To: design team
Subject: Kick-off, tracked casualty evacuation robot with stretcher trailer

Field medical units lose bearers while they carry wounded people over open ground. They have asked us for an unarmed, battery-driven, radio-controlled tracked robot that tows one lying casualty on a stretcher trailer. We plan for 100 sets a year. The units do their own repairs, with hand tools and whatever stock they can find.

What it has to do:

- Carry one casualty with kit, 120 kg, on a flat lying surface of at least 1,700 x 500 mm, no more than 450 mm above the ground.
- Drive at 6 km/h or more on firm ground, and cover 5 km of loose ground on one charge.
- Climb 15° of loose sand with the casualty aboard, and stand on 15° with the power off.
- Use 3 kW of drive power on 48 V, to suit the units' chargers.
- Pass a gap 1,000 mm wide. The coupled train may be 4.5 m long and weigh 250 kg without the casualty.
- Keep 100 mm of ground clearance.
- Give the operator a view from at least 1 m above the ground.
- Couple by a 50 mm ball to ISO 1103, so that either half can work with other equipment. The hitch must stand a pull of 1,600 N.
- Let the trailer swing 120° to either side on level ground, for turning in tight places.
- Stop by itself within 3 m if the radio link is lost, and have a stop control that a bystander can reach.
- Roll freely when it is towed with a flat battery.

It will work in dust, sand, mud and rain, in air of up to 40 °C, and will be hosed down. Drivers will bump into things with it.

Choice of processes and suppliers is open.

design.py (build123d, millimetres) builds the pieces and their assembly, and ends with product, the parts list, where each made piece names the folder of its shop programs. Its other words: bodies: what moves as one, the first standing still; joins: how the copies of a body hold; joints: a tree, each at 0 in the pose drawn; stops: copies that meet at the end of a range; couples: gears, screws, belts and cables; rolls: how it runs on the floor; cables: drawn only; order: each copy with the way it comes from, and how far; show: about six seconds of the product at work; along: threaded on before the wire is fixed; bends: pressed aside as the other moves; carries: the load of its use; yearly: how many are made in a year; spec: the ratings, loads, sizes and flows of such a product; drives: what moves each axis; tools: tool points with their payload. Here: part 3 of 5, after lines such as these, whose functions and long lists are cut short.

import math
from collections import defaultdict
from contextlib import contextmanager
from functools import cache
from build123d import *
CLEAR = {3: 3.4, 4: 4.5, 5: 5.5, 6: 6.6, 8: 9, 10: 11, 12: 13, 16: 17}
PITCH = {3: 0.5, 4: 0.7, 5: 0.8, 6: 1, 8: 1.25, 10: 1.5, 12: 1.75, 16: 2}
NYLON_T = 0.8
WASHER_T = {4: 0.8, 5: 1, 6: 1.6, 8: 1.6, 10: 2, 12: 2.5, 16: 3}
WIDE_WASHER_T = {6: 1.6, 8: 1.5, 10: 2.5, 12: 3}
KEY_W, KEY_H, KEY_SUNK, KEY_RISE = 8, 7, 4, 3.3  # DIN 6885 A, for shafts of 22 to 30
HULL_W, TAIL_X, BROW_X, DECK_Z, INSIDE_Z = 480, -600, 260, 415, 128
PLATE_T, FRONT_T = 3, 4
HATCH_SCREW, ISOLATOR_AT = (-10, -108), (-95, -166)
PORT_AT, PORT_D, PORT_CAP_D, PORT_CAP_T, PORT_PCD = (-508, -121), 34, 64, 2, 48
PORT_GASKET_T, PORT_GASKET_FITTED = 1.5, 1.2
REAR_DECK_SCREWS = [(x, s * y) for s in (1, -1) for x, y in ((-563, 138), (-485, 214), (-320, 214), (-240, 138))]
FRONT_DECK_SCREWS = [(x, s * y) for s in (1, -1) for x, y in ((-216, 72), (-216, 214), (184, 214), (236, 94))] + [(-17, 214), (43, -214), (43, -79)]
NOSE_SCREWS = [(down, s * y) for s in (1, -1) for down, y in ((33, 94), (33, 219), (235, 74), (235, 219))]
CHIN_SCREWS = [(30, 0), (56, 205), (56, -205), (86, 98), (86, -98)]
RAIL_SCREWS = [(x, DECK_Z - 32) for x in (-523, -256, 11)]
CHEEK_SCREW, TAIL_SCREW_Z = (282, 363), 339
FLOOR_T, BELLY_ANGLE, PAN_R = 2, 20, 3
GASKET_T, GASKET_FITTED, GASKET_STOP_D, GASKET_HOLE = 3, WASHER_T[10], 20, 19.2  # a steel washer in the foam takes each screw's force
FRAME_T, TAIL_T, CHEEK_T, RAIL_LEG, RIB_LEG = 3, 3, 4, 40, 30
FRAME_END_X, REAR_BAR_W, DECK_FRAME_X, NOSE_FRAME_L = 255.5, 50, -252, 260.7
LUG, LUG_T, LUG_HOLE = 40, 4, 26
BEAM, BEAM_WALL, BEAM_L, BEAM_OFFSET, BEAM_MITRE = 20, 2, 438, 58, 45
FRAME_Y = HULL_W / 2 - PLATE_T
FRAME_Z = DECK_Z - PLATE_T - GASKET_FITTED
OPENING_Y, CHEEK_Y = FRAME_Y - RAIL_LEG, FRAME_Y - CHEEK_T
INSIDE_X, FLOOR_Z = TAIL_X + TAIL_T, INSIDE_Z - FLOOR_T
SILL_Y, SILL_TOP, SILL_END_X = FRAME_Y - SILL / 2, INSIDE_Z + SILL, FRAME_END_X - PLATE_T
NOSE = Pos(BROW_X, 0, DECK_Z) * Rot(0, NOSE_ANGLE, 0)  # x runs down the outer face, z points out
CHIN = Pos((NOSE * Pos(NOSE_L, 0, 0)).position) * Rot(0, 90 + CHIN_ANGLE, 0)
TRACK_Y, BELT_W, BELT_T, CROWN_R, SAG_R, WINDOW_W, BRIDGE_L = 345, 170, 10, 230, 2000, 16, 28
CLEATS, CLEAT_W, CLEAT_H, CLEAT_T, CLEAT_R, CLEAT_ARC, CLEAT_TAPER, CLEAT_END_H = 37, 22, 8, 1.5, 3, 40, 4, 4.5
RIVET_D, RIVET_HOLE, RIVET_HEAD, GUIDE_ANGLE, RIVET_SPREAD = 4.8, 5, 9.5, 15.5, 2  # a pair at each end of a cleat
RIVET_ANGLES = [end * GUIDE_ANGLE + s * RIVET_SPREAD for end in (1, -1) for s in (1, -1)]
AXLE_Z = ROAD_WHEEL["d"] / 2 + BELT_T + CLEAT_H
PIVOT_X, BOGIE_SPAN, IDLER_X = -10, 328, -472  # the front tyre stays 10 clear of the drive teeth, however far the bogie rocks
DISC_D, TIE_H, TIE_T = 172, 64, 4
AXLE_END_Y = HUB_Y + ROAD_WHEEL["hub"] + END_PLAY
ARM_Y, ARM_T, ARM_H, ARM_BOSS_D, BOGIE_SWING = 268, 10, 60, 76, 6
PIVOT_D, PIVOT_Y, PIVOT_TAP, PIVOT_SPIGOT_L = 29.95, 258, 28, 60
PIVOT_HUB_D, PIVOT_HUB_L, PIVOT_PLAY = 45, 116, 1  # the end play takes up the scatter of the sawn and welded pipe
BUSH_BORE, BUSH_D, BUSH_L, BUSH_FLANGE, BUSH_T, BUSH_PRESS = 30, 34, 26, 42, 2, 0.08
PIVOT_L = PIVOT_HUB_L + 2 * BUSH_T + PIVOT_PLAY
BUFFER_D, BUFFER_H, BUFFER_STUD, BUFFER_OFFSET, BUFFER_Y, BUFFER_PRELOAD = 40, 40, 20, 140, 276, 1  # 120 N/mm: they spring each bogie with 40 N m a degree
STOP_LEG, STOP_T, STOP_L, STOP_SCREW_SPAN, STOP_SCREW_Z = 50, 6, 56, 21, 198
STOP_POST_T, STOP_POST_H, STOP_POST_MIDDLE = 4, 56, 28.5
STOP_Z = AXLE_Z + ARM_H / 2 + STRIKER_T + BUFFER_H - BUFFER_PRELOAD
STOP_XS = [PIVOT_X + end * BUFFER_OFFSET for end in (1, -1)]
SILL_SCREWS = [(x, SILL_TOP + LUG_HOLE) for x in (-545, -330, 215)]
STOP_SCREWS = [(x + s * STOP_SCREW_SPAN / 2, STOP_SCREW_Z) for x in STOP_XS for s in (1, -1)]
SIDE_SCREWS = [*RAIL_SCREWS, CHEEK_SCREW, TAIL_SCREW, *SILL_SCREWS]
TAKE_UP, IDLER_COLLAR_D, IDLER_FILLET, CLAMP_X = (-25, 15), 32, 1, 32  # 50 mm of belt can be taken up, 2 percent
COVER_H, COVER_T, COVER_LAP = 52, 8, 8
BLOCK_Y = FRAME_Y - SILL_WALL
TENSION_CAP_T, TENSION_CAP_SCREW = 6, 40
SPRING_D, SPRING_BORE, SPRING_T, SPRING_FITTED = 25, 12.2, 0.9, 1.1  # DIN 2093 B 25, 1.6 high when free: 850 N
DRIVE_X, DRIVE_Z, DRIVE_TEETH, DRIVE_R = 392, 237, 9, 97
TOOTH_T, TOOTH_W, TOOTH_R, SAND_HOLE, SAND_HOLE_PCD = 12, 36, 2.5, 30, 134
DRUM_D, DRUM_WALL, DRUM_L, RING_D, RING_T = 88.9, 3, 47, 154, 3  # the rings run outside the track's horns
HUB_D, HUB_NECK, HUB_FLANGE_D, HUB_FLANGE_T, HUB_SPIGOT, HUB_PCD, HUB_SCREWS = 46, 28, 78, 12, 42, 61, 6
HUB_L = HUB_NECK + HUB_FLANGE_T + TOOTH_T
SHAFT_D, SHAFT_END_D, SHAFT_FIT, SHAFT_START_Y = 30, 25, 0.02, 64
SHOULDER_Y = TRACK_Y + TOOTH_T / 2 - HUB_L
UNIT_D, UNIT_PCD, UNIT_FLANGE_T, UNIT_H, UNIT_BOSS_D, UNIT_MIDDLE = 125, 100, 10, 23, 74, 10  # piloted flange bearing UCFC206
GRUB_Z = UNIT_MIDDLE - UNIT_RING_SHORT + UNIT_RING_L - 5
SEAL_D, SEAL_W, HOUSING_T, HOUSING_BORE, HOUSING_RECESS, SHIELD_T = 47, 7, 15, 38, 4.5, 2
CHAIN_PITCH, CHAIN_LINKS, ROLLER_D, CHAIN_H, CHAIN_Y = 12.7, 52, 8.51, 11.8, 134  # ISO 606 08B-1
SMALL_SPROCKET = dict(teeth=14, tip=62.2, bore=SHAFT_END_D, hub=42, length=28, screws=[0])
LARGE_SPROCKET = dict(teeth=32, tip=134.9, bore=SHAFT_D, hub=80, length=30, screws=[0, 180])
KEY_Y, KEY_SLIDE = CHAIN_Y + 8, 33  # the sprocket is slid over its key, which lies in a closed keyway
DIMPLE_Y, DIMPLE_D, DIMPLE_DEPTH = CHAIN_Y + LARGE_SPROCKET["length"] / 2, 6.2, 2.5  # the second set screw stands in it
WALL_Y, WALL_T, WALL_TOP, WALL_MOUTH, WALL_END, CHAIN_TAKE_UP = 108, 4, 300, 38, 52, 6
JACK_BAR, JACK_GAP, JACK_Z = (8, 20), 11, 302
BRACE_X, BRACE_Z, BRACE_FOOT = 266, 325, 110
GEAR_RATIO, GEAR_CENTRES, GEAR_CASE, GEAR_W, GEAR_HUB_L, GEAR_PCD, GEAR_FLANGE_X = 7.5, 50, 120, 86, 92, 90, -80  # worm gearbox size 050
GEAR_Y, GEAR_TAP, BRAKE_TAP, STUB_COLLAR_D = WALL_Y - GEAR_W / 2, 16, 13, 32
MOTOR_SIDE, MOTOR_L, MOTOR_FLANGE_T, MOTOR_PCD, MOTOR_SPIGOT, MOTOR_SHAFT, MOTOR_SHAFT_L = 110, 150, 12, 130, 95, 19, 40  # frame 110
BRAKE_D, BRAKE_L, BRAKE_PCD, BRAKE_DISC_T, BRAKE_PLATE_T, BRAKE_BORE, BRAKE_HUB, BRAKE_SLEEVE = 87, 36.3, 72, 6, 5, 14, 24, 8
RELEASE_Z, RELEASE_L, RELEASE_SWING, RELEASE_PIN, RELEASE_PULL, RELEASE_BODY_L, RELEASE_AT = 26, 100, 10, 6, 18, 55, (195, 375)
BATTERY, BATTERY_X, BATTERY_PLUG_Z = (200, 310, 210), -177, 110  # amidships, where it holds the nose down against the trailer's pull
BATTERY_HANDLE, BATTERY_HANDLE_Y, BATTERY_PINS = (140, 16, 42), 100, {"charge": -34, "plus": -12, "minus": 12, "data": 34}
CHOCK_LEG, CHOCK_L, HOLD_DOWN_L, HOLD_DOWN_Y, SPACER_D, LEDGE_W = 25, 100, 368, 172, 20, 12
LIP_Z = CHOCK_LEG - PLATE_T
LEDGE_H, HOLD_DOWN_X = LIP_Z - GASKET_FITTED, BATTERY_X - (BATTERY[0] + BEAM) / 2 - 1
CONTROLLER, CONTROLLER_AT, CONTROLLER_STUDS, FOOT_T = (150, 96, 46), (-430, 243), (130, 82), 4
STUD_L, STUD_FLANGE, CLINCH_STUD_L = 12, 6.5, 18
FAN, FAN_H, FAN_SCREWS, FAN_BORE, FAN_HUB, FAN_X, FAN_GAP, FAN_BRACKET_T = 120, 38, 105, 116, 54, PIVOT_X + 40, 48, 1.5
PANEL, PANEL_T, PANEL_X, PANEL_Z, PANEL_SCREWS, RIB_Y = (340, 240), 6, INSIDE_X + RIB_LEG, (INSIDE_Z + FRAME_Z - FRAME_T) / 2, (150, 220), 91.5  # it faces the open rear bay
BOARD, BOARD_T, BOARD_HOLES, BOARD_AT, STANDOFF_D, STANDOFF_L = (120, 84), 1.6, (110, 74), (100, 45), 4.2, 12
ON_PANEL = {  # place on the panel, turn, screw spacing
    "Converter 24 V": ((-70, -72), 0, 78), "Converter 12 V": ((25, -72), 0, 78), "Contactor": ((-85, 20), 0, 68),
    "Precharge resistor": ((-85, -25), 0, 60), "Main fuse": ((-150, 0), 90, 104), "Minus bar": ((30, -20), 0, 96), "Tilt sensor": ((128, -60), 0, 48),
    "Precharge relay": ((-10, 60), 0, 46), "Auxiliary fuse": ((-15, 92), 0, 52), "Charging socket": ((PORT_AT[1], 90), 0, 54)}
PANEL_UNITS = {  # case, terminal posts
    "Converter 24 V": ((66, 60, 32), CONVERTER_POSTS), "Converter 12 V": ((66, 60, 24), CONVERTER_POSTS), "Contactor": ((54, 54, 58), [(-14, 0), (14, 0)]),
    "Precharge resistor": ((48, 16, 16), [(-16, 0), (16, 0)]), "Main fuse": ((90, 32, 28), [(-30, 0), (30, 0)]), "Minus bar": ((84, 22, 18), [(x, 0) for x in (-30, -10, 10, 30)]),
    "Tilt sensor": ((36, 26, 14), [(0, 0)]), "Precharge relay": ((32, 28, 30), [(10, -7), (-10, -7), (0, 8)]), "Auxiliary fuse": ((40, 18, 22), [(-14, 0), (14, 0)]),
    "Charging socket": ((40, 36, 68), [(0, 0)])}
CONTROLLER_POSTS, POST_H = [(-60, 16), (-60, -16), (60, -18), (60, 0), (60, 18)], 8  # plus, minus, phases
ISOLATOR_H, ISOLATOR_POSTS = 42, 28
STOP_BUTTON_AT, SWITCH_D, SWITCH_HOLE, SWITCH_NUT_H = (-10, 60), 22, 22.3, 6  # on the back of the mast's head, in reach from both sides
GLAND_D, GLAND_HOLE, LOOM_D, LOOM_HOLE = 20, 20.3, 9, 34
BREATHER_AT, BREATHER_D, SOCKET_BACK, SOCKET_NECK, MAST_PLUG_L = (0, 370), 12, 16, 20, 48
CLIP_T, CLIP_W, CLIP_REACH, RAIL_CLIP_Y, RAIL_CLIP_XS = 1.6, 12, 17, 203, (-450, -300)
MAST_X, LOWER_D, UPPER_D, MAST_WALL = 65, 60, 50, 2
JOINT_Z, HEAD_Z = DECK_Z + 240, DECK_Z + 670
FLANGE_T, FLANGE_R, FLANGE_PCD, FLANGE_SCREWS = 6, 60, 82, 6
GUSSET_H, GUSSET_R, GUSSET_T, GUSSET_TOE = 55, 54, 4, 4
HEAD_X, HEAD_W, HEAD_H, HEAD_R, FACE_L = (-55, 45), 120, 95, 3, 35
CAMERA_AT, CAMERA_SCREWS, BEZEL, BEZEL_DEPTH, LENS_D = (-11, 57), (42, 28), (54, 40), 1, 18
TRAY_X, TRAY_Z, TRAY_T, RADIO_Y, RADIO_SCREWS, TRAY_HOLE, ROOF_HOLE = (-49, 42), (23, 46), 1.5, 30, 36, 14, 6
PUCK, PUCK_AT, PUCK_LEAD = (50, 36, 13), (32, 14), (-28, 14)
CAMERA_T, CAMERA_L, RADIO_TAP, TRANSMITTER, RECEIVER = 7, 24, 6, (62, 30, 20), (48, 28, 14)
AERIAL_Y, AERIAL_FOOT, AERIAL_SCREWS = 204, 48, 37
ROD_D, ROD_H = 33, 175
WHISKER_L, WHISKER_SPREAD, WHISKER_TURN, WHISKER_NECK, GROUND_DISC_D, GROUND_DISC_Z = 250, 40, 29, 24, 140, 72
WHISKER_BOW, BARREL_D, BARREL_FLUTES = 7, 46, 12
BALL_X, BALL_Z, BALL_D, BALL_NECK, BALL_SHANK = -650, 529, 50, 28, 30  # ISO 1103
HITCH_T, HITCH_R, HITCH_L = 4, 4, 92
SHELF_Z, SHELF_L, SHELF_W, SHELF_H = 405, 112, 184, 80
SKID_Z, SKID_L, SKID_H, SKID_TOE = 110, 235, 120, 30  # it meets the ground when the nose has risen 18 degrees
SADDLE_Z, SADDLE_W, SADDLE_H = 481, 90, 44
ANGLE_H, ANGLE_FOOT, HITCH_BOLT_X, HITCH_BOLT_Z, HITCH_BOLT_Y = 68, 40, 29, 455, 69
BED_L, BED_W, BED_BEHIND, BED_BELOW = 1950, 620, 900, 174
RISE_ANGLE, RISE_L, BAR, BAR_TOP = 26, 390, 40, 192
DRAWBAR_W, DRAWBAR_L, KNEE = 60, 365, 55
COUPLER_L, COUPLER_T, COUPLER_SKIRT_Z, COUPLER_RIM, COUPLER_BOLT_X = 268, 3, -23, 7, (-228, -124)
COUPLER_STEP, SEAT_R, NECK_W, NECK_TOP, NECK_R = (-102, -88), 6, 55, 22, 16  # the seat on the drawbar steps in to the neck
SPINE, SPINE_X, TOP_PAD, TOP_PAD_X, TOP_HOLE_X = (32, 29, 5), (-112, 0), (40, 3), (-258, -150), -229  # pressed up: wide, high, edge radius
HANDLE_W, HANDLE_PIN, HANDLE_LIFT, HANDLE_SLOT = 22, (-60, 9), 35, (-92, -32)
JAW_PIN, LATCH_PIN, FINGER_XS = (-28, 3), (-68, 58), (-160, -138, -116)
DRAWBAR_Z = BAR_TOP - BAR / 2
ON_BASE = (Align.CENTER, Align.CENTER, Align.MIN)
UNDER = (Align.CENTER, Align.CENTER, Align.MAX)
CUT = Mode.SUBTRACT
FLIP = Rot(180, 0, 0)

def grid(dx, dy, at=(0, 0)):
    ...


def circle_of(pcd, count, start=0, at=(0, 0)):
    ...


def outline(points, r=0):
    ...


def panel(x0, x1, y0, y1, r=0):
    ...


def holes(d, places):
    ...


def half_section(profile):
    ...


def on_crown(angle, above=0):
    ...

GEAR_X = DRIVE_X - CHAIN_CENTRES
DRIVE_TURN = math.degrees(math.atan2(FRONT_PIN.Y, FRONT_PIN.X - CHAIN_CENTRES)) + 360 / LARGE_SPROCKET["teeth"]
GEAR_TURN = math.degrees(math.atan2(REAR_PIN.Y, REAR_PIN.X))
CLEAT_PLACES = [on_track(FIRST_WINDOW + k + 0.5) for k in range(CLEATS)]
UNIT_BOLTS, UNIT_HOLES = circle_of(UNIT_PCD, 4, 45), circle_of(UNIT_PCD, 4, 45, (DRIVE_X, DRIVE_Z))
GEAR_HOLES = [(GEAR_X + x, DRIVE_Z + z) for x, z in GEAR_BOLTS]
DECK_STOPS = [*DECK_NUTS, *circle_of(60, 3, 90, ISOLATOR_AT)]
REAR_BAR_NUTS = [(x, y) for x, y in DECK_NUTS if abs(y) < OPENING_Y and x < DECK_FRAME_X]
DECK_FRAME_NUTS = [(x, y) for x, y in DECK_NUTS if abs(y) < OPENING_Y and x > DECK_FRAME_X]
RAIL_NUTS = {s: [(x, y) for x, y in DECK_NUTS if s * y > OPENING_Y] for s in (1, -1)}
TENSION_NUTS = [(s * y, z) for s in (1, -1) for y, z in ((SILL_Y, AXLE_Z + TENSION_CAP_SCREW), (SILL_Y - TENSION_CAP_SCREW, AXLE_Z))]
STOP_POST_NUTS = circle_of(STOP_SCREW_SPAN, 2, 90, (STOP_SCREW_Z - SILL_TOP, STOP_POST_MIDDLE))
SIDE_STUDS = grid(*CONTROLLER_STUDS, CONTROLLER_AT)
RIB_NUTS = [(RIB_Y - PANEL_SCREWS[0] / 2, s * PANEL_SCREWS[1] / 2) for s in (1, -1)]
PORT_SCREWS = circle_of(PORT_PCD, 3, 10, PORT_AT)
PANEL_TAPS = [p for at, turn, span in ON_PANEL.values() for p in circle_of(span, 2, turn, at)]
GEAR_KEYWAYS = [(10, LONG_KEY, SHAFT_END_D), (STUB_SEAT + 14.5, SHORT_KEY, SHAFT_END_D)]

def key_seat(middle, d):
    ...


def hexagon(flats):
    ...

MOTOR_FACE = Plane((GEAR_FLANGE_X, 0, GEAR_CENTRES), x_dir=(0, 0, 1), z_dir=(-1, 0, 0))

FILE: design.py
# ================================================================ bought: electrics
def make_battery():
    length, width, high = BATTERY
    span, bar, rise = BATTERY_HANDLE
    with BuildPart() as battery:
        Box(length + 2 * LEDGE_W, width - 20, LEDGE_H, align=ON_BASE)  # hold-down ledges
        chamfer(battery.edges().filter_by(Axis.Y).group_by(Axis.Z)[-1], 1.5)
        extrude(panel(-length / 2, length / 2, -width / 2, width / 2, 8), high)
        with BuildSketch(*[Plane.XZ.offset(s * BATTERY_HANDLE_Y) for s in (1, -1)]):  # carrying handles
            add(panel(-span / 2, span / 2, high - rise, high + rise, 14))
            add(panel(8 - span / 2, span / 2 - 8, high - rise + 8, high + rise - 8, 6), mode=CUT)
        extrude(amount=bar / 2, both=True)
        with Locations((-length / 2, 0, BATTERY_PLUG_Z)):  # keyed plug for power, charging and data
            Box(2 * LEDGE_W, 90, 28)
    return battery.part


def make_fan_frame():
    with BuildPart() as frame:
        with BuildSketch():
            RectangleRounded(FAN, FAN, 6)
            Circle(FAN_BORE / 2, mode=CUT)
            add(holes(CLEAR[4], grid(FAN_SCREWS, FAN_SCREWS)), mode=CUT)
        extrude(amount=FAN_H)
        with Locations((0, 0, FAN_H)):
            with PolarLocations(0, 2, 45, 180):
                Box(FAN_BORE + 4, 6, 4, align=UNDER)
            Cylinder(FAN_HUB / 2, 4, align=UNDER)
        revolve(half_section([(6, 8), (6, 12), (4, 12), (4, FAN_H)]), Axis.Z)
    return frame.part


def make_fan_rotor():
    high = FAN_H - 4.1
    with BuildPart() as rotor:
        revolve(half_section([(FAN_HUB / 2, 3), (FAN_HUB / 2, high)]), Axis.Z)
        with Locations((0, 0, high / 2 + 1)):
            with PolarLocations((FAN_HUB + FAN_BORE) / 4 - 3, 7):
                Box((FAN_BORE - FAN_HUB) / 2 + 1, 30, 1.5, rotation=(45, 0, 0))
        revolve(half_section([(6.05, 7.9), (6.05, 12.1), (4.05, 12.1), (4.05, FAN_H)]), Axis.Z, mode=CUT)
    return rotor.part


def make_controller():
    length, width, high = CONTROLLER
    with BuildPart() as controller:
        with BuildSketch():
            RectangleRounded(length, width, 4)
            add(holes(CLEAR[5], grid(*CONTROLLER_STUDS)), mode=CUT)
        extrude(amount=FOOT_T)
        Box(length, width - 32, high, align=ON_BASE)
        extrude(Plane.XY.offset(high) * holes(12, CONTROLLER_POSTS), POST_H)
    return controller.part


def mounting_foot(span, width):
    with BuildSketch() as foot:
        RectangleRounded(span + 12, width, 3)
        add(holes(CLEAR[4], circle_of(span, 2)), mode=CUT)
    return foot.sketch


def make_panel_unit(name):
    """A converter, relay, fuse holder, resistor, sensor, socket or bus bar: a case on a foot with two screw holes, and its terminal posts."""
    span, (length, width, high), posts = ON_PANEL[name][2], *PANEL_UNITS[name]
    with BuildPart() as unit:
        extrude(mounting_foot(span, width), FOOT_T)
        with BuildSketch():
            RectangleRounded(length, width, 0.49 * width if name == "Contactor" else 3)
        extrude(amount=high)
        extrude(Plane.XY.offset(high) * holes(9, posts), POST_H)
        if name == "Charging socket":  # its mouth looks up at the port in the deck
            with Locations(Pos(0, width / 2, PORT_AT[0] - PANEL_X - PANEL_T) * Rot(-90, 0, 0)):
                Cylinder(13, 24, align=ON_BASE)
                Cylinder(10, 24, align=ON_BASE, mode=CUT)
    return unit.part


def make_isolator_body():
    with BuildPart() as body:
        Cylinder(27, ISOLATOR_H, align=UNDER)
        Cylinder(SWITCH_D / 2, 16, align=ON_BASE)
        extrude(Plane.XY.offset(-ISOLATOR_H) * holes(10, circle_of(ISOLATOR_POSTS, 2)), -POST_H)
        revolve(half_section([(5.05, -8), (5.05, 16)]), Axis.Z, mode=CUT)
    return body.part


def make_isolator_key():
    with BuildPart() as key:
        revolve(half_section([(5, -8), (5, 22)]), Axis.Z)
        extrude(Plane.XZ * panel(-14, 22, 19, 37, 6), 6, both=True)
    return key.part


def make_stop_button_body():
    with BuildPart() as body:
        Cylinder(29.5 / 2, 11, align=ON_BASE)
        Cylinder(SWITCH_D / 2, 13, align=UNDER)
        with Locations((0, 0, 11)):
            Cylinder(9.15, 12, mode=CUT)
    return body.part


def make_stop_button_head():
    with BuildPart() as head:
        revolve(half_section([(9, 10.2), (9, 20), (20, 20), (20, 39)]), Axis.Z)
        fillet(head.edges().group_by(Axis.Z)[-1], 9.5)
    return head.part


def make_stop_button_contacts():
    with BuildPart() as contacts:
        with Locations((0, 0, -13)):
            Box(29.5, 29.5, 6, align=UNDER)
            Box(38, 20, 34, align=UNDER)
    return contacts.part


def make_gland():
    with BuildPart() as gland:
        extrude(hexagon(24), 5)
        revolve(half_section([(GLAND_D / 2, -11), (GLAND_D / 2, 8), (12, 8), (12, 20), (8, 25)]), Axis.Z)
        Hole(LOOM_D / 2)
    return gland.part


def make_breather():
    with BuildPart() as breather:
        extrude(hexagon(16), 6)
        Cylinder(BREATHER_D / 2, 11, align=UNDER)
    return breather.part


def make_cable_clip(bundle):
    """It lies on z = 0 with its hole on the axis; the cables run along x."""
    with BuildPart() as clip:
        with BuildSketch(Plane.YZ):
            add(panel(-CLIP_W / 2, CLIP_REACH, 0, CLIP_T))
            with Locations((CLIP_REACH, CLIP_T + bundle / 2)):
                Circle(bundle / 2 + CLIP_T - 0.2)
                Circle(bundle / 2 + 0.1, mode=CUT)
        extrude(amount=CLIP_W / 2, both=True)
        Hole(STUD_FLANGE / 2 + 0.2)
    return clip.part


def make_grommet(hole, bore, wall, push_in=False):
    with BuildPart() as grommet:
        Cylinder(hole / 2 + 0.35, wall, align=ON_BASE)  # as sold; the hole squeezes it by a sixth
        with Locations(*[(0, 0, z) for z in ([wall] if push_in else [-1.5, wall])]):
            Cylinder(hole / 2 + 1.2, 1.5, align=ON_BASE)
        Hole(bore / 2)
    return grommet.part


def make_mast_socket():
    with BuildPart() as socket:
        revolve(half_section([(8, -SOCKET_BACK), (8, -3), (13, -3), (13, 0), (GLAND_D / 2, 0), (GLAND_D / 2, SOCKET_NECK)]), Axis.Z)
    return socket.part


def make_mast_plug():
    with BuildPart() as plug:
        revolve(half_section([(12, -6), (12, 10), (9, 10), (9, MAST_PLUG_L - 8), (6, MAST_PLUG_L)]), Axis.Z)
        Cylinder(GLAND_D / 2, 6, align=UNDER, mode=CUT)
    return plug.part


def make_camera():
    """It looks along z; its plate lies against the inside of the face."""
    with BuildPart() as camera:
        with BuildSketch():
            RectangleRounded(BEZEL[0] - 2, BEZEL[1] - 2, 3)
            add(holes(4, grid(*CAMERA_SCREWS)), mode=CUT)
        extrude(amount=-CAMERA_T)
        Box(28, 28, CAMERA_L, align=UNDER)
        revolve(half_section([(LENS_D / 2, 0), (LENS_D / 2, 7), (LENS_D / 2 - 2, 7), (LENS_D / 2 - 4, 5)]), Axis.Z)
    return camera.part


def make_radio(length, width, high, fins):
    with BuildPart() as radio:
        Box(length, width, high, align=ON_BASE)
        if fins:
            with Locations((0, 0, high)):
                with GridLocations(0, width / (fins + 1), 1, fins):
                    Box(length, 2.5, 8, mode=CUT)
        extrude(holes(3, circle_of(RADIO_SCREWS, 2)), RADIO_TAP, mode=CUT)
    return radio.part


def make_satellite_aerial():
    with BuildPart() as puck:
        with BuildSketch():
            RectangleRounded(*PUCK[:2], 5)
        extrude(amount=PUCK[2])
        fillet(puck.edges().group_by(Axis.Z)[-1], 2.5)
    return puck.part


def aerial_foot():
    with BuildSketch() as foot:
        RectangleRounded(AERIAL_FOOT, AERIAL_FOOT, 5)
        add(holes(CLEAR[4], grid(AERIAL_SCREWS, AERIAL_SCREWS)), mode=CUT)
    return foot.sketch


def make_rod_aerial():
    with BuildPart() as aerial:
        extrude(aerial_foot(), FOOT_T)
        revolve(half_section([(ROD_D / 2 + 2, 0), (ROD_D / 2 + 2, 26), (ROD_D / 2, 36), (ROD_D / 2 - 0.5, ROD_H - 2), (ROD_D / 2 - 2.5, ROD_H)]), Axis.Z)
    return aerial.part


def make_whisker_foot():
    with BuildPart() as foot:
        extrude(aerial_foot(), FOOT_T)
        Cylinder(ROD_D / 2, WHISKER_NECK, align=ON_BASE)
    return foot.part


def make_whisker_body():
    disc, top, r = GROUND_DISC_Z, GROUND_DISC_Z + 32, BARREL_D / 2
    with BuildPart() as whisker:
        with BuildLine(Plane.XZ) as bow:
            JernArc((0, 0), (0, 1), WHISKER_L / math.radians(2 * WHISKER_BOW), -2 * WHISKER_BOW)
        sweep(holes(2.5, [(0, 0)]), bow.wire())
    with BuildPart() as body:
        revolve(half_section([(19, WHISKER_NECK), (r, WHISKER_NECK + 6), (r, disc), (10, disc), (10, disc + 1.5), (24, disc + 1.5), (24, disc + 6), (15, disc + 6), (15, top - 3), (12, top)]), Axis.Z)
        extrude(Plane.XY.offset(WHISKER_NECK) * holes(6, circle_of(BARREL_D + 2, BARREL_FLUTES, 15)), 30, mode=CUT)
        with Locations(*[Rot(0, 0, WHISKER_TURN + 90 * k) * Pos(6, 0, top - 5) * Rot(0, WHISKER_SPREAD - WHISKER_BOW, 0) for k in range(4)]):
            add(whisker.part)
    return body.part

def make_whisker_disc():
    with BuildPart() as disc:
        with BuildSketch(Plane.XY.offset(GROUND_DISC_Z)):
            RegularPolygon(GROUND_DISC_D / 2, 8)
            Circle(10, mode=CUT)
        extrude(amount=1.5)
    return disc.part


# ================================================================ bought: ball and coupler, about the ball's centre
def make_tow_ball():
    seat = SADDLE_Z - BALL_Z
    with BuildPart() as ball:
        Sphere(BALL_D / 2)
        revolve(half_section([(8, seat - BALL_SHANK), (8, seat), (21, seat), (21, seat + 6), (BALL_NECK / 2, seat + 11), (BALL_NECK / 2, 0)]), Axis.Z)
    return ball.part


def coupler_form(inset=0):
    """The pressing's skin, or the hollow so far inside it: a seat for the drawbar, a step in to the round-shouldered neck, and a dome over the ball."""
    def hood(x, width, top, r):
        with BuildSketch(Plane.YZ.offset(x)) as section:
            add(panel(inset - width / 2, width / 2 - inset, COUPLER_SKIRT_Z, top - inset))
            fillet(section.vertices().group_by(Axis.Y)[-1], r - inset)
        return section.sketch

    seat, neck = (DRAWBAR_W + 2 * COUPLER_T, BAR_TOP - BED_BELOW + COUPLER_T, SEAT_R), (NECK_W, NECK_TOP, NECK_R)
    r = BALL_D / 2 + 0.1 + COUPLER_T - inset
    with BuildPart() as form:
        extrude(hood(-COUPLER_L, *seat), COUPLER_L + COUPLER_STEP[0])
        loft([hood(COUPLER_STEP[0], *seat), hood(COUPLER_STEP[1], *neck)], ruled=True)
        extrude(hood(COUPLER_STEP[1], *neck), -COUPLER_STEP[1])
        Sphere(r, arc_size1=0, align=ON_BASE, rotation=(0, 0, 180))
        Cylinder(r, -COUPLER_SKIRT_Z, align=UNDER, rotation=(0, 0, 180))
    return form.part


def make_coupler_body():
    seat, nose, top = DRAWBAR_W / 2 + COUPLER_T, BALL_D / 2 + COUPLER_T, BAR_TOP - BED_BELOW + COUPLER_T
    with BuildPart() as body:
        for (x0, x1), width, high, r in ((SPINE_X, *SPINE), (TOP_PAD_X, TOP_PAD[0], top + TOP_PAD[1], TOP_PAD[1] + 1)):
            with BuildPart() as bead:
                with BuildSketch():
                    with Locations(((x0 + x1) / 2, 0)):
                        RectangleRounded(x1 - x0, width, 0.4 * width)
                extrude(amount=high)
                fillet(bead.edges().group_by(Axis.Z)[-1], r)
        add(coupler_form())
        with BuildSketch(Plane.XY.offset(COUPLER_SKIRT_Z)):  # the rim round its lower edge
            Circle(nose + COUPLER_RIM)
            edge = [(-COUPLER_L, seat), (COUPLER_STEP[0], seat), (COUPLER_STEP[1], nose), (0, nose)]
            add(outline([(x, s * (y + COUPLER_RIM)) for s in (-1, 1) for x, y in edge[::-s]]))
        extrude(amount=COUPLER_T)
        extrude(Plane.XZ * holes(10, [JAW_PIN]), nose + 3, both=True)
        add(coupler_form(COUPLER_T), mode=CUT)
        with Locations((0, 0, COUPLER_SKIRT_Z)):  # it leads the ball in
            Cone(nose, BALL_D / 2, COUPLER_T, align=ON_BASE, mode=CUT)
        extrude(panel(*HANDLE_SLOT, -HANDLE_W / 2 - 0.2, HANDLE_W / 2 + 0.2), BALL_D, mode=CUT)
        extrude(Plane.XZ * holes(10, [HANDLE_PIN]), nose + 3, both=True)
        extrude(holes(CLEAR[12], [(TOP_HOLE_X, 0)]), BALL_D, mode=CUT)
        extrude(Plane.XZ * holes(CLEAR[12], [(x, DRAWBAR_Z - BED_BELOW) for x in COUPLER_BOLT_X]), DRAWBAR_W, both=True, mode=CUT)
    return body.part


def make_coupler_handle():
    """Handle and jaw as one lever; its latch stays undrawn."""
    with BuildPart() as handle:
        with BuildSketch(Plane.XZ) as lever:
            add(outline([(-20, -12), (-24, 0), (-48, 16), (-58, 46), (-46, 100), (-196, 120), (-200, 82), (-184, 82), (-176, 93), (-90, 82), (-80, 56), (-82, 26), (-74, -4), (-36, -16)]))
            fillet(lever.vertices().filter_by(lambda v: v.Y > 90 and v.X > -100), 34)
            fillet(lever.vertices().filter_by(lambda v: v.Y > 115 or 40 < v.Y < 90 and -100 < v.X < -57), 16)
            fillet(lever.vertices().group_by(Axis.X)[0], 6)
            add(holes(10.1, [HANDLE_PIN]), mode=CUT)
            add(holes(20, [(x, 83 - 3 * k) for k, x in enumerate(FINGER_XS)]), mode=CUT)
        extrude(amount=HANDLE_W / 2, both=True)
        extrude(Plane.XZ * holes(8, [LATCH_PIN]), HANDLE_W / 2 + 2, both=True)
        Sphere(BALL_D / 2 + 0.1, mode=CUT)
    return handle.part


# ================================================================ where each copy goes, in the order of assembly
PLACES, WHERE, BODIES = defaultdict(list), {}, defaultdict(list)
JOINS, JOINTS, STOPS, BENDS, COUPLES, DRIVES, ROLLING, ORDER = [], [], [], [], [], [], [], []
BENCHES, BEHIND_SIDE = [ORDER], {}
SIDES = {"left": 1, "right": -1}
UP, DOWN, AHEAD, BEHIND = (0, 0, 1), (0, 0, -1), (1, 0, 0), (-1, 0, 0)
AT_TAIL = Pos(TAIL_X, 0, 0) * Plane.YZ.location
AT_PANEL = Pos(PANEL_X, 0, PANEL_Z) * Plane.YZ.location
AT_BOARD = AT_PANEL * Pos(*BOARD_AT, STANDOFF_L)
AT_BATTERY = Pos(BATTERY_X, 0, INSIDE_Z)
AT_FAN = Pos(FAN_X, 0, INSIDE_Z + FAN_GAP) * Rot(0, 0, 90)
AT_RELEASE = AT_TAIL * Pos(*RELEASE_AT) * FLIP
AT_ISOLATOR = Pos(*ISOLATOR_AT, FRAME_Z - FRAME_T)
AT_RAIL_CLIPS = [Pos(x, RAIL_CLIP_Y + CLIP_REACH, FRAME_Z - FRAME_T) * FLIP for x in RAIL_CLIP_XS]
AT_LOOM_CLIP = Pos(MAST_X - BEAM_OFFSET, CLIP_REACH, FRAME_Z - FRAME_T - BEAM) * FLIP
AT_SOCKET = Pos(MAST_X, 0, JOINT_Z - FLANGE_T)
AT_HEAD = Pos(MAST_X, 0, HEAD_Z)
AT_FACE = AT_HEAD * Pos(HEAD_X[1] + FACE_L, 0, 0) * Plane.YZ.location
AT_STOP = AT_HEAD * Pos(HEAD_X[0], *STOP_BUTTON_AT) * Plane.YZ.location * FLIP
AT_UNIT = {name: AT_PANEL * Pos(*at, PANEL_T) * Rot(0, 0, turn) for name, (at, turn, _) in ON_PANEL.items()}


def xyz(vector):
    return [round(v, 4) + 0.0 for v in vector]


def point(place, x=0, y=0, z=0):
    return xyz((place * Pos(x, y, z)).position)


def way_of(place):
    return xyz(place.z_axis.direction)


def outward(s, x, y, z, turn=0):
    """A place on side s with its z pointing away from the hull; turn lifts its x from ahead."""
    return Pos(x, s * y, z) * Rot(-90 * s, 0, 0) * Rot(0, 0, -s * turn)


def upright(s, y, t):
    """The place of a plate that is drawn in side view and stands from y to y + t on side s."""
    return Pos(0, s * (y + t / 2) + t / 2, 0) * Rot(90, 0, 0)


def at_motor(s):
    return Pos(GEAR_X, s * GEAR_Y, DRIVE_Z) * MOTOR_FACE.location


def at_lever(s):
    return at_motor(s) * Pos(0, 0, MOTOR_L + RELEASE_Z) * Rot(0, RELEASE_SWING, 0)


def at_controller(s):
    return outward(s, CONTROLLER_AT[0], FRAME_Y, CONTROLLER_AT[1]) * FLIP


def spread(place, points, z=0, under=False):
    return [place * Pos(x, y, z) * (FLIP if under else Location()) for x, y in points]


def put(piece, places, body="hull"):
    names = []
    for place in places if isinstance(places, list) else [places]:
        PLACES[piece].append(place)
        names.append(f"{piece}-{len(PLACES[piece])}")
        WHERE[names[-1]] = place
    BODIES[body] += names
    return names


def step(names, way=None, travel=60, singly=False, then=(), **how):
    """Without a way or path, each copy comes along its own z; then: the further moves that lead out of the hull."""
    if "path" in how or "in_place" in how:
        BENCHES[-1].append({"put": list(names), **how})
        return names
    ways = defaultdict(list)
    for name in names:
        ways[tuple(way or way_of(WHERE[name])), singly and name].append(name)
    for (along, _), some in ways.items():
        BENCHES[-1].append({"put": some, "path": [xyz(Vector(along) * travel), *then]} if then else {"put": some, "from": list(along), "travel": travel})
    return names


def join(some, others, how):
    JOINS.extend([a, b, how] for a in some for b in others)
    return some


def nearest(piece, place):
    return min((f"{piece}-{k + 1}" for k in range(len(PLACES[piece]))), key=lambda name: (WHERE[name].position - place.position).length)


def lock(names, piece, length=0):
    for name in names:
        join([name], [nearest(piece, WHERE[name] * Pos(0, 0, -length))], "glue")  # threadlocker, which a spanner undoes
    return names


def seal(some, others):
    return join(some, others, "glue")  # elastic sealant; the screws carry the load


def fit(piece, places, body="hull", way=None, travel=60, **how):
    return step(put(piece, places, body), way, travel, **how)


def weld(piece, places, to, body="hull", way=UP, travel=60):
    return join(fit(piece, places, body, way, travel), to, "weld")


@contextmanager
def group(name, way=None, travel=60, **how):
    BENCHES.append([])
    yield
    steps = BENCHES.pop()
    BENCHES[-1].append({"group": name, "steps": steps})
    step([f"@{name}"], way, travel, **how)


def with_nuts(piece, place, nuts, way=UP, travel=60):
    """A piece that gets its nuts and studs on the bench: welded all round on steel plate, clinched into sheet and aluminium."""
    name = put(piece, place)
    with group(f"{name[0]} with nuts", way, travel):
        step(name)
        for nut, places in nuts.items():
            join(fit(nut, places, travel=20), name, "weld" if nut.startswith("Weld") else "press")
    return name


def screws(screw, faces, washer=None, nut_at=None, body="hull", into=None, then=(), nut_then=()):
    """Screws on these faces: with a washer under each head, and a lock nut so far below the face or locked into a tapped piece."""
    d, length = (float(v) for v in screw.split()[-1].lstrip("M").split("x"))
    lift = {None: {}, "Washer": WASHER_T, "Wide washer": WIDE_WASHER_T, "Sealing washer": {4: NYLON_T}}[washer].get(d, 0)
    if washer:
        fit(f"{washer} M{d:g}", faces, body, travel=10, singly=True, then=then)
    names = fit(screw, [face * Pos(0, 0, lift) for face in faces], body, travel=length + 5, singly=True, then=then)
    if nut_at:
        fit(f"Lock nut M{d:g}", [face * Pos(0, 0, -nut_at) * FLIP for face in faces], body, travel=length - nut_at + 7, singly=True, then=nut_then)
    return lock(names, into, length) if into else names


def joint(name, on, place, axis=(0, 1, 0), kind="hinge", **more):
    JOINTS.append({"name": name, "type": kind, "on": on, "moves": name, "at": point(place), "axis": list(axis), **more})


def wheel(kind, name, on, place):
    """A bought wheel with its bearings, slid onto its axle."""
    parts = step(put(f"{kind} tyre", place, name) + put(f"{kind} rim", place, name) + put(f"{kind} bearings", place, on), travel=120)
    return parts[0]


def lug(place, root):
    return join(with_nuts("Lug", place, {"Weld nut M8": place * Pos(0, LUG_HOLE) * FLIP}), root, "weld")[0]


def weld_hull():
    """The outer seams are welded tight; those under the screwed plates are dressed flush."""
    pan = with_nuts("Floor pan", Location(), {"Weld nut M8": spread(CHIN, CHIN_SCREWS, -FRONT_T - FLOOR_T, True)})
    join(with_nuts("Fan bracket", AT_FAN, {"Clinch nut M4": spread(AT_FAN, grid(FAN_SCREWS, FAN_SCREWS), -FAN_BRACKET_T, True)}), pan, "weld")
    sills = weld("Sill", [outward(s, 0, SILL_Y, AXLE_Z) for s in SIDES.values()], pan)
    with group("pivot", (0, 1, 0), 650):
        pipe = join(fit("Cross pipe", outward(1, PIVOT_X, 0, AXLE_Z)), sills, "weld")
        weld("Pivot pin", [outward(s, PIVOT_X, PIVOT_Y, AXLE_Z) for s in SIDES.values()], pipe, way=None, travel=80)  # plug welds
    tail = join(with_nuts("Tail plate", AT_TAIL, {"Weld nut M6": spread(AT_TAIL, TENSION_NUTS, TAIL_T)}), pan + sills, "weld")
    weld("Hitch shelf", Pos(BALL_X, 0, SHELF_Z), tail, way=BEHIND)
    weld("Tail skid", Pos(TAIL_X, 0, SKID_Z), tail, way=BEHIND)
    ribs = []
    for s in SIDES.values():
        place = Plane((PANEL_X, s * RIB_Y, PANEL_Z), x_dir=BEHIND, z_dir=(0, 0, s)).location
        ribs += join(with_nuts("Tail rib", place, {"Weld nut M6": spread(place * Plane.YZ.location, RIB_NUTS, FRAME_T)}), pan + tail, "weld")
    walls = weld("Drive wall", [upright(s, WALL_Y, WALL_T) for s in SIDES.values()], pan)
    weld("Jack bar", Pos(GEAR_X + GEAR_CASE / 2 + JACK_GAP, 0, JACK_Z) * Plane.YZ.location, walls)
    brace = weld("Drive brace", Pos(BRACE_X, -CHEEK_Y, BRACE_Z + BEAM / 2) * Rot(0, 0, 90), walls)
    lip = AT_BATTERY * Pos(BATTERY[0] / 2 + CHOCK_LEG, 0, CHOCK_LEG) * Rot(0, 0, -90) * FLIP  # the front chock reaches over the battery's ledge
    weld("Battery chock", [lip, *[AT_BATTERY * Rot(0, 0, turn) * Pos(0, BATTERY[1] / 2 + 1, 0) for turn in (0, 180)]], pan)
    weld("Hold down spacer", [Pos(HOLD_DOWN_X, s * HOLD_DOWN_Y, INSIDE_Z) for s in SIDES.values()], pan)
    rails, cheeks = [], []
    for (side, s), sill in zip(SIDES.items(), sills):
        cap = weld("Sill cap", Pos(SILL_END_X, s * SILL_Y, AXLE_Z) * Rot(0, 90, 0), [sill], way=AHEAD, travel=20)
        cheek = with_nuts("Cheek", upright(s, CHEEK_Y, CHEEK_T), {"Weld nut M8": outward(s, CHEEK_SCREW[0], CHEEK_Y, CHEEK_SCREW[1]) * FLIP}, (0, s, 0))
        cheeks += join(cheek, pan + cap + brace, "weld")
        seats = [lug(outward(s, x, FRAME_Y - LUG_T, SILL_TOP, 90 + 90 * s), [sill]) for x, _ in SILL_SCREWS]
        seats.append(lug(outward(s, INSIDE_X, FRAME_Y - LUG_T, TAIL_SCREW_Z, 90 * s), tail))
        for x in STOP_XS:
            place = Plane((x + s * STOP_POST_MIDDLE, s * FRAME_Y, SILL_TOP), x_dir=UP, z_dir=(0, -s, 0)).location
            seats += join(with_nuts("Stop post", place, {"Weld nut M8": spread(place, STOP_POST_NUTS, STOP_POST_T)}), [sill], "weld")
        nuts = {"Weld nut M6": spread(Location(), RAIL_NUTS[s], FRAME_Z - FRAME_T, True), "Weld nut M8": [outward(s, x, FRAME_Y - FRAME_T, z) * FLIP for x, z in RAIL_SCREWS]}
        if s > 0:
            nuts["Weld stud"] = AT_RAIL_CLIPS
        rails += join(with_nuts(f"{side.title()} top rail", Pos(0, s * FRAME_Y, FRAME_Z) * Rot(180 if s > 0 else -90, 0, 0), nuts), tail + cheek, "weld")
        BEHIND_SIDE[s] = [sill, rails[-1], *tail, *cheek, *seats]
    under_deck = Pos(0, 0, FRAME_Z - FRAME_T)
    join(with_nuts("Rear bar", under_deck, {"Weld nut M6": spread(under_deck, REAR_BAR_NUTS, under=True)}), rails + tail + ribs, "weld")
    beams = []
    for x in (MAST_X + BEAM_OFFSET, MAST_X - BEAM_OFFSET):  # lifted in askew, then swung square between the rails' nuts
        place = under_deck * Pos(x, -BEAM_L / 2, -BEAM / 2) * Rot(0, 0, 90)
        beams += join(fit("Mast beam", place, path=[[0, 0, -60]], turn={"at": [x, 0, 0], "axis": list(UP), "angle": -8}), rails, "weld")
    weld("Weld stud", AT_LOOM_CLIP, beams[1:], way=DOWN)
    deck = join(with_nuts("Deck frame", under_deck, {"Weld nut M6": spread(under_deck, DECK_FRAME_NUTS, under=True)}), rails + beams, "weld")
    place = NOSE * Pos(0, 0, -FRONT_T - GASKET_FITTED - FRAME_T)
    join(with_nuts("Nose frame", place, {"Weld nut M8": spread(place, NOSE_SCREWS, under=True)}, way_of(NOSE)), cheeks + deck + pan, "weld")


def set_screw(into, shaft, z, radius, length, body, turn=0, then=()):
    lock(fit(f"Set screw M6x{length}", shaft * Rot(0, 0, turn) * Pos(radius + length, 0, z) * Rot(0, 90, 0), body, travel=30, then=then), into)


def fit_drive(side, s):
    drive, gear, rotor, out = f"{side} drive", f"{side} gear", f"{side} rotor", (0, s, 0)
    shaft = outward(s, DRIVE_X, 0, DRIVE_Z, DRIVE_TURN)
    wall, cheek = outward(s, DRIVE_X, WALL_Y + WALL_T, DRIVE_Z), outward(s, DRIVE_X, FRAME_Y, DRIVE_Z)
    amidships, by_the_nose = [[-400, 0, 0]], [[-38, 0, 50], [100, 0, 173]]
    for y, inward in ((WALL_Y, 10), (CHEEK_Y, 36)):
        seat = outward(s, DRIVE_X, y, DRIVE_Z, 90 + 90 * s) * FLIP
        unit = put("Bearing housing", seat) + put("Bearing outer ring", seat) + put("Bearing inner ring", shaft * Pos(0, 0, y) * FLIP, drive)
        step(unit, path=[[0, -s * inward, 0], *by_the_nose])
        if y == WALL_Y:
            screws("Button screw M10x30", spread(wall, sorted(UNIT_BOLTS, reverse=True)), nut_at=WALL_T + UNIT_FLANGE_T, then=amidships, nut_then=[[0, -20 * s, 0], *amidships])
    large = fit("Large sprocket", shaft * Pos(0, 0, CHAIN_Y), drive, path=[[-50, 0, 50], by_the_nose[1]])
    fit("Drive shaft", shaft * Pos(0, 0, SHOULDER_Y), drive, travel=220)
    fit("Long key", shaft * key_seat(KEY_Y, SHAFT_D).location, drive, path=[xyz(shaft.x_axis.direction * 10), [0, 0, 150]], aside={large[0]: [0, s * KEY_SLIDE, 0]})
    for radius, turn in zip((SHAFT_D / 2 - KEY_SUNK + KEY_H, SHAFT_D / 2 - DIMPLE_DEPTH), LARGE_SPROCKET["screws"]):
        set_screw("Large sprocket", shaft, DIMPLE_Y, radius, 16, drive, turn, [[-25, 0, 60], [0, 0, 100]])
    with group(f"{side} seal", out, 140):  # it goes on over the shaft's thin end, clear of both keyways
        housing = fit("Seal housing", cheek)
        join(fit("Shaft seal", cheek * Pos(0, 0, HOUSING_T - 1) * FLIP, way=out), housing, "press")
    shield = fit("Sand shield", cheek * Pos(0, 0, HOUSING_T), travel=140)
    seal(housing, [nearest("Cheek", cheek), *shield])
    seal(screws("Button screw M10x45", spread(cheek, UNIT_BOLTS, HOUSING_T + SHIELD_T), nut_at=SHIELD_T + HOUSING_T + CHEEK_T + UNIT_FLANGE_T, nut_then=[[0, -30 * s, 0], *amidships]), shield)
    for y in (WALL_Y, CHEEK_Y):
        set_screw("Bearing inner ring", shaft, y - GRUB_Z, (SHAFT_D - SHAFT_FIT) / 2, 6, drive, 180, [[0, -10 * s, 0], [0, 0, 160]])

    case, stub = Pos(GEAR_X, s * GEAR_Y, DRIVE_Z), outward(s, GEAR_X, GEAR_Y, DRIVE_Z, GEAR_TURN)
    with group(f"{side} gearbox", path=[[-600, 0, 0], [0, 0, 260]]):
        _, worm, worm_wheel = step(put("Gearbox case", case) + put("Gearbox worm", case, rotor) + put("Gearbox wheel", stub, gear), UP)
        with group(f"{side} gearbox shaft", out, 110):
            fit("Gearbox shaft", stub, gear)
            for key, (middle, _, d) in zip(("Long key", "Short key"), GEAR_KEYWAYS):
                fit(key, stub * key_seat(middle, d).location, gear, travel=20)
        screws("Button screw M10x25", [stub * Pos(0, 0, -GEAR_HUB_L / 2) * FLIP], "Wide washer", body=gear, into="Gearbox shaft")
        small = fit("Small sprocket", stub * Pos(0, 0, CHAIN_Y - GEAR_Y), gear)
        set_screw("Small sprocket", stub, CHAIN_Y - GEAR_Y + SMALL_SPROCKET["length"] / 2, SHAFT_END_D / 2 - KEY_SUNK + KEY_H, 6, gear)
    chain = fit("Chain", Pos(GEAR_X, s * CHAIN_Y, DRIVE_Z) * Rot(90, 0, 0), in_place="wound")  # laid round both sprockets and closed by its connecting link
    jack = Pos(GEAR_X + GEAR_CASE / 2, s * GEAR_Y, JACK_Z) * Plane.YZ.location
    with group(f"{side} jack screw", path=[[25, 0, 0], by_the_nose[1]]):  # it sets the chain's slack; then the gearbox is screwed tight
        fit("Hex bolt M8x35", jack * Pos(0, 0, 35))
        fit("Nut M8", jack * Pos(0, 0, JACK_GAP + JACK_BAR[0]), way=BEHIND)
    screws("Cap screw M8x20", [outward(s, x, WALL_Y + WALL_T, z) for x, z in GEAR_HOLES], "Washer", into="Gearbox case", then=[[0, s * 42, 0], [0, 0, 45], [-20, 0, 0]])

    joint(drive, "hull", outward(s, DRIVE_X, TRACK_Y, DRIVE_Z))
    joint(gear, "hull", stub)
    joint(rotor, "hull", at_motor(s), AHEAD)
    COUPLES.append({"follows": gear, "drive": drive, "between": small + large, "belt": chain[0]})
    COUPLES.append({"follows": rotor, "drive": gear, "ratio": GEAR_RATIO, "between": [worm, worm_wheel], "unit": True})


def fit_motors():
    # The fan blows up between the motors and keeps the sealed hull's air moving along its plates.
    step(put("Fan frame", AT_FAN) + put("Fan rotor", AT_FAN, "fan"), path=[[0, 0, 5], [-440, 0, 0], [0, 0, 250]])
    screws("Cap screw M4x45", spread(AT_FAN, grid(FAN_SCREWS, FAN_SCREWS), FAN_H), into="Clinch nut M4", then=[[-400, 0, 0]])
    joint("fan", "hull", AT_FAN, UP)
    for side, s in SIDES.items():
        motor, rotor, release = at_motor(s), f"{side} rotor", f"{side} release"
        brake = motor * Pos(0, 0, MOTOR_L)
        with group(f"{side} motor", path=[[-450, 0, 0], [0, 0, 220]]):
            parts = step(put("Motor stator", motor) + put("Motor rotor", motor, rotor))
            step(put("Brake body", brake) + put("Brake plate", brake) + put("Brake disc", brake, rotor) + put("Brake release", at_lever(s), release), BEHIND)
            fit("Sheath stop", brake * Pos(0, 0, BRAKE_L))
            screws("Cap screw M4x50", spread(brake, circle_of(BRAKE_PCD, 3), BRAKE_L + PLATE_T), into="Motor stator")
        screws("Cap screw M8x25", spread(motor, circle_of(MOTOR_PCD, 4, 45), MOTOR_FLANGE_T), into="Gearbox case", then=[[-185, 0, 0]])
        joint(release, "hull", at_lever(s), (0, -1, 0), range=[0, RELEASE_SWING])
        # 4.8 N m x 17.1 x 0.85, at 175 rpm: 6.4 km/h. The brake's 4 N m x 17.1 hold the loaded train on 24 degrees, and stop it with 0.4 g.
        DRIVES.append({"joint": f"{side} drive", "by": parts, "rated": 70, "peak": 120, "speed": 1050, "brake": True})


def stud_nuts(studs, grip, travel, then=()):
    fit("Washer M5", [stud * Pos(0, 0, grip) for stud in studs], travel=travel, then=then)
    fit("Lock nut M5", [stud * Pos(0, 0, grip + WASHER_T[5]) for stud in studs], travel=travel, then=then)


def fit_electrics():
    for s in SIDES.values():  # on heat paste, so that the aluminium side plates cool them
        fit("Controller", at_controller(s), path=[[0, -80 * s, 0], [0, 0, 250]])
        stud_nuts(spread(at_controller(s), grid(*CONTROLLER_STUDS)), FOOT_T, 70)
    fit("Gland", Pos(MAST_X, 0, FRAME_Z))
    fit("Gland nut", Pos(MAST_X, 0, FRAME_Z - FRAME_T) * FLIP, travel=42)
    by_the_bay = [[0, -80, 0], [0, 0, 100]]
    for places, then in ((AT_RAIL_CLIPS, by_the_bay), ([AT_LOOM_CLIP], [[-130, 0, 0], [0, 0, 100]])):
        fit("Loom clip", places, travel=14, then=then)
        stud_nuts(places, CLIP_T, 14, then)
    fit("Breather", AT_TAIL * Pos(*BREATHER_AT) * FLIP, travel=130)
    fit("Breather nut", AT_TAIL * Pos(*BREATHER_AT, TAIL_T), travel=90)
    handle = step(put("Release body", AT_RELEASE) + put("Release handle", AT_RELEASE, "release handle"), travel=80)
    fit("Release nut", AT_RELEASE * Pos(0, 0, -TAIL_T) * FLIP, travel=90, then=by_the_bay)
    joint("release handle", "hull", AT_RELEASE, BEHIND, "slide", range=[0, RELEASE_PULL], holds_by=handle)
    COUPLES.extend({"follows": f"{side} release", "drive": "release handle", "ratio": RELEASE_SWING / RELEASE_PULL, "cable": True} for side in SIDES)
    with group("electrics", path=[[85, 0, 0], [0, 0, 290]]):
        plate = fit("Electrics panel", AT_PANEL)
        join(fit("Standoff", spread(AT_PANEL, grid(*BOARD_HOLES, BOARD_AT)), way=BEHIND, travel=20), plate, "press")
        fit("Control board", AT_BOARD)
        screws("Button screw M3x6", spread(AT_BOARD, grid(*BOARD_HOLES), BOARD_T), into="Standoff")
        for name, place in AT_UNIT.items():
            fit(name, place)
        screws("Button screw M4x10", spread(AT_PANEL, PANEL_TAPS, PANEL_T + FOOT_T), "Washer", into="Electrics panel")
    screws("Hex bolt M6x16", spread(AT_PANEL, grid(*PANEL_SCREWS), PANEL_T), "Washer", into="Weld nut M6", then=[[80, 0, 0], [0, 0, 100]])
    fit("Isolator body", AT_ISOLATOR, path=[[0, 0, -25], [-300, 0, 0], [0, 60, 0], [0, 0, 120]])

    front, rear = spread(AT_BATTERY, circle_of(BATTERY[0] + LEDGE_W, 2), LIP_Z, True)
    join(fit("Battery pad", front, path=[[0, 0, -5], [-300, 0, 0]]), ["Battery chock-1"], "glue")  # self-adhesive, like the gaskets
    fit("Battery", AT_BATTERY, path=[[DECK_FRAME_X - 2 - BATTERY_X - BATTERY[0] / 2 - LEDGE_W, 0, 0], [0, 0, 300]])  # let down into the rear bay and slid forward
    with group("hold down", path=[[0, 0, 20], [-30, 0, 0], [0, 0, 280]]):
        bar = fit("Hold down", Pos(HOLD_DOWN_X, 0, INSIDE_Z + LIP_Z + BEAM / 2) * Rot(0, 0, 90))
        join(fit("Battery pad", rear), bar, "glue")
    screws("Hex bolt M8x35", [Pos(HOLD_DOWN_X, s * HOLD_DOWN_Y, INSIDE_Z + LIP_Z + BEAM) for s in SIDES.values()], "Washer", into="Hold down spacer")

def fit_running_gear(side, s):
    bogie, tension, screw, drive, out = f"{side} bogie", f"{side} tension", f"{side} tension screw", f"{side} drive", (0, s, 0)
    sill = f"Sill-{1 if s > 0 else 2}"
    seal(with_nuts("Side plate", upright(s, FRAME_Y, PLATE_T), {"Clinch stud": [outward(s, x, HULL_W / 2, z) for x, z in SIDE_STUDS]}, out, 160), BEHIND_SIDE[s])
    screws("Button screw M8x16", [outward(s, x, HULL_W / 2, z) for x, z in SIDE_SCREWS], "Wide washer", into="Weld nut M8")
    fit("Stop bracket", [Pos(x, s * HULL_W / 2, STOP_Z + STOP_T) * Rot(0, 0, 90 + 90 * s) * FLIP for x in STOP_XS], way=out)
    screws("Hex bolt M8x25", [outward(s, x, HULL_W / 2 + STOP_T, z) for x, z in STOP_SCREWS], "Washer", into="Weld nut M8")
    buffers = []
    for x in STOP_XS:
        place = Pos(x, s * BUFFER_Y, STOP_Z)
        buffers += step(put("Buffer rubber", place * FLIP) + put("Buffer stud", place * FLIP), travel=25)[:1]
        fit("Lock nut M8", place * Pos(0, 0, STOP_T), travel=20)

    place = outward(s, IDLER_X, BLOCK_Y, AXLE_Z)
    block = fit("Slide block", place, tension, BEHIND, 200)  # in grease; the sill is waxed inside
    axle = lock(fit("Idler axle", place, tension), "Slide block")
    fit("Slot cover", outward(s, IDLER_X, HULL_W / 2, AXLE_Z), tension, travel=180)
    # Tightened with 35 N m, it draws block and cover against the sill's wall; it is eased half a turn while the track is set.
    clamp = screws("Hex bolt M10x35", [outward(s, IDLER_X + CLAMP_X, HULL_W / 2 + COVER_T, AXLE_Z)], "Washer", body=tension)
    cap = Plane((TAIL_X, s * SILL_Y, AXLE_Z), x_dir=(0, -1, 0) if s > 0 else UP, z_dir=BEHIND).location
    with group(f"{side} tensioner", BEHIND, 110):
        plate = fit("Tension cap", cap)
        bolt = screws("Hex bolt M12x80", [cap * Pos(0, 0, TENSION_CAP_T)], "Washer", body=screw)
        spring = fit("Disc spring", cap * FLIP, screw, travel=100)  # brakes the screw with 2.7 N m; the belt's peak pull turns it with 0.9
        lock(fit("Lock nut M12", cap * Pos(0, 0, -SPRING_FITTED) * FLIP, screw, travel=100), "Hex bolt M12x80")
    screws("Button screw M6x16", spread(cap, [(TENSION_CAP_SCREW, 0), (0, TENSION_CAP_SCREW)], TENSION_CAP_T), into="Weld nut M6")
    joint(tension, "hull", place, AHEAD, "slide", range=list(TAKE_UP))
    joint(screw, "hull", cap, AHEAD, range=[-360 * end / PITCH[12] for end in TAKE_UP[::-1]], holds_by=spring + plate)
    COUPLES.append({"follows": tension, "drive": screw, "ratio": -PITCH[12] / 360, "between": block + bolt})
    STOPS.extend({"joint": tension, "at": end, "between": [stop, sill]} for end, stop in zip(TAKE_UP, axle + clamp))

    arm, hub = outward(s, PIVOT_X, ARM_Y, AXLE_Z), outward(s, PIVOT_X, PIVOT_Y + BUSH_T + PIVOT_PLAY / 2, AXLE_Z)
    with group(bogie, out, 140):
        beam = fit("Bogie arm", arm, bogie)
        tube = weld("Bogie hub", hub, beam, bogie, out)
        weld("Road axle", spread(arm, circle_of(BOGIE_SPAN, 2)), beam, bogie, out)
        for x, buffer in zip(STOP_XS, buffers):
            BENDS.append([buffer, *weld("Striker", Pos(x, s * BUFFER_Y, AXLE_Z + ARM_H / 2), beam, bogie)])
        join(fit("Bush", [hub * FLIP, hub * Pos(0, 0, PIVOT_HUB_L)], bogie, travel=30), tube, "press")
    screws("Hex bolt M12x25", [outward(s, PIVOT_X, PIVOT_Y + PIVOT_L, AXLE_Z)], "Wide washer", into="Pivot pin")
    joint(bogie, "hull", arm, range=[-BOGIE_SWING, BOGIE_SWING], holds_by="load")  # the ground rocks it against its rubber springs, which bottom at two fifths of their height
    tyres = {}
    for name, on, x in (("front road wheel", bogie, PIVOT_X + BOGIE_SPAN / 2), ("rear road wheel", bogie, PIVOT_X - BOGIE_SPAN / 2), ("idler", tension, IDLER_X)):
        place = outward(s, x, TRACK_Y, AXLE_Z)
        tyres[f"{side} {name}"] = wheel("Idler" if on == tension else "Road", f"{side} {name}", on, place)
        joint(f"{side} {name}", on, place)
    place = outward(s, PIVOT_X, AXLE_END_Y, AXLE_Z)
    fit("Bogie plate", place, bogie)
    screws("Button screw M10x25", spread(place, circle_of(BOGIE_SPAN, 2), TIE_T), "Wide washer", body=bogie, into="Road axle")
    screws("Button screw M10x25", [outward(s, IDLER_X, AXLE_END_Y, AXLE_Z)], "Wide washer", body=tension, into="Idler axle")

    hub, middle = (outward(s, DRIVE_X, y, DRIVE_Z, DRIVE_TURN) for y in (SHOULDER_Y, TRACK_Y))
    fit("Long key", hub * key_seat(HUB_L / 2, SHAFT_END_D).location, drive, travel=20)
    fit("Drive hub", hub, drive, travel=70)
    screws("Button screw M10x25", [hub * Pos(0, 0, HUB_L)], "Wide washer", body=drive, into="Drive shaft")
    loop = Pos(0, s * TRACK_Y, 0)
    with group(f"{side} track", out, 220):  # worked on with the drive wheel inside it, the idler slackened and the road tyres let down
        belt = fit("Track belt", loop)
        for place in (loop * place for place in CLEAT_PLACES):
            fit("Cleat", place, travel=30)
            fit("Track guide", [place * Rot(0, 0, turn) * on_crown(GUIDE_ANGLE, -BELT_T / 2) * FLIP for turn in (0, 180)], travel=20)
            fit("Rivet", [place * on_crown(angle, BELT_T / 2 + CLEAT_T) for angle in RIVET_ANGLES], travel=20)
        with group(f"{side} drive wheel", path=[[-210, 0, -72], [0, s * 200, 0]]):
            teeth = fit("Tooth plate", middle * Pos(0, 0, -TOOTH_T / 2), drive)
            for face in (middle, middle * FLIP):
                drum = weld("Wheel drum", face * Pos(0, 0, TOOTH_T / 2), teeth, drive, None)
                weld("Wheel ring", face * Pos(0, 0, TOOTH_T / 2 + DRUM_L), drum, drive, None)
    screws("Cap screw M8x25", spread(middle, circle_of(HUB_PCD, HUB_SCREWS, 30), TOOTH_T / 2), body=drive, into="Drive hub")
    COUPLES.extend({"follows": name, "drive": drive, "between": [tyre, *teeth], "belt": belt[0]} for name, tyre in tyres.items())
    if s > 0:
        ROLLING.append([f"{side} idler", tyres[f"{side} idler"]])


def close_hull():
    deck, top = Pos(0, 0, DECK_Z - PLATE_T), Pos(0, 0, DECK_Z)
    join(fit("Deck gasket", Pos(0, 0, FRAME_Z)), ["Deck frame-1"], "glue")
    fit("Gasket stop", spread(Location(), DECK_STOPS, FRAME_Z), travel=20)
    fit("Switch hatch", deck)
    fit("Isolator nut", top * Pos(*ISOLATOR_AT))
    key = fit("Isolator key", AT_ISOLATOR * Rot(0, 0, 45), "isolator key")
    joint("isolator key", "hull", AT_ISOLATOR, UP, range=[0, 90], holds_by=["Isolator body-1", *key])
    rear_deck = with_nuts("Rear deck", deck, {"Clinch nut M4": spread(deck, PORT_SCREWS, under=True)})
    fit("Front deck", deck)
    for screw, places in (("Button screw M6x16", REAR_DECK_SCREWS + FRONT_DECK_SCREWS), ("Hatch screw M6x16", [HATCH_SCREW])):
        screws(screw, spread(top, places), "Wide washer", into="Weld nut M6")
    join(fit("Port gasket", top * Pos(*PORT_AT)), rear_deck, "glue")
    fit("Port cap", top * Pos(*PORT_AT, PORT_GASKET_FITTED))
    screws("Button screw M4x10", spread(top, PORT_SCREWS, PORT_GASKET_FITTED + PORT_CAP_T), "Sealing washer")
    join(fit("Nose gasket", NOSE * Pos(0, 0, -FRONT_T - GASKET_FITTED)), ["Nose frame-1"], "glue")
    fit("Gasket stop", spread(NOSE, NOSE_SCREWS, -FRONT_T - GASKET_FITTED), travel=20)
    for plate, face, places, length in (("Chin plate", CHIN, CHIN_SCREWS, 16), ("Nose plate", NOSE, NOSE_SCREWS, 20)):
        fit(plate, face * Pos(0, 0, -FRONT_T))
        screws(f"Button screw M8x{length}", spread(face, places), "Wide washer", into="Weld nut M8")

    saddle = Pos(BALL_X, 0, SADDLE_Z)
    with group("hitch", UP):
        fit("Hitch saddle", saddle)
        fit("Tow ball", Pos(BALL_X, 0, BALL_Z))
        fit("Washer M16", saddle * Pos(0, 0, -HITCH_T) * FLIP)
        fit("Lock nut M16", saddle * Pos(0, 0, -HITCH_T - WASHER_T[16]) * FLIP)
        for s in SIDES.values():
            fit("Hitch angle", Pos(BALL_X, s * SADDLE_W / 2, SHELF_Z) * Rot(0, 0, 90 - 90 * s), way=(0, s, 0))
            screws("Hex bolt M10x25", spread(outward(s, BALL_X, SADDLE_W / 2 + HITCH_T, HITCH_BOLT_Z), circle_of(2 * HITCH_BOLT_X, 2)), "Washer", 2 * HITCH_T)
    screws("Hex bolt M10x25", spread(Pos(BALL_X, 0, SHELF_Z + HITCH_T), grid(2 * HITCH_BOLT_X, 2 * HITCH_BOLT_Y)), "Washer", 2 * HITCH_T)


def gussets(piece, end, d, turns, to):
    for turn in turns:
        place = end * Rot(0, 0, turn) * Pos(d / 2, GUSSET_T / 2, FLANGE_T) * Rot(90, 0, 0)
        weld(piece, place, to, way=xyz(place.x_axis.direction), travel=40)
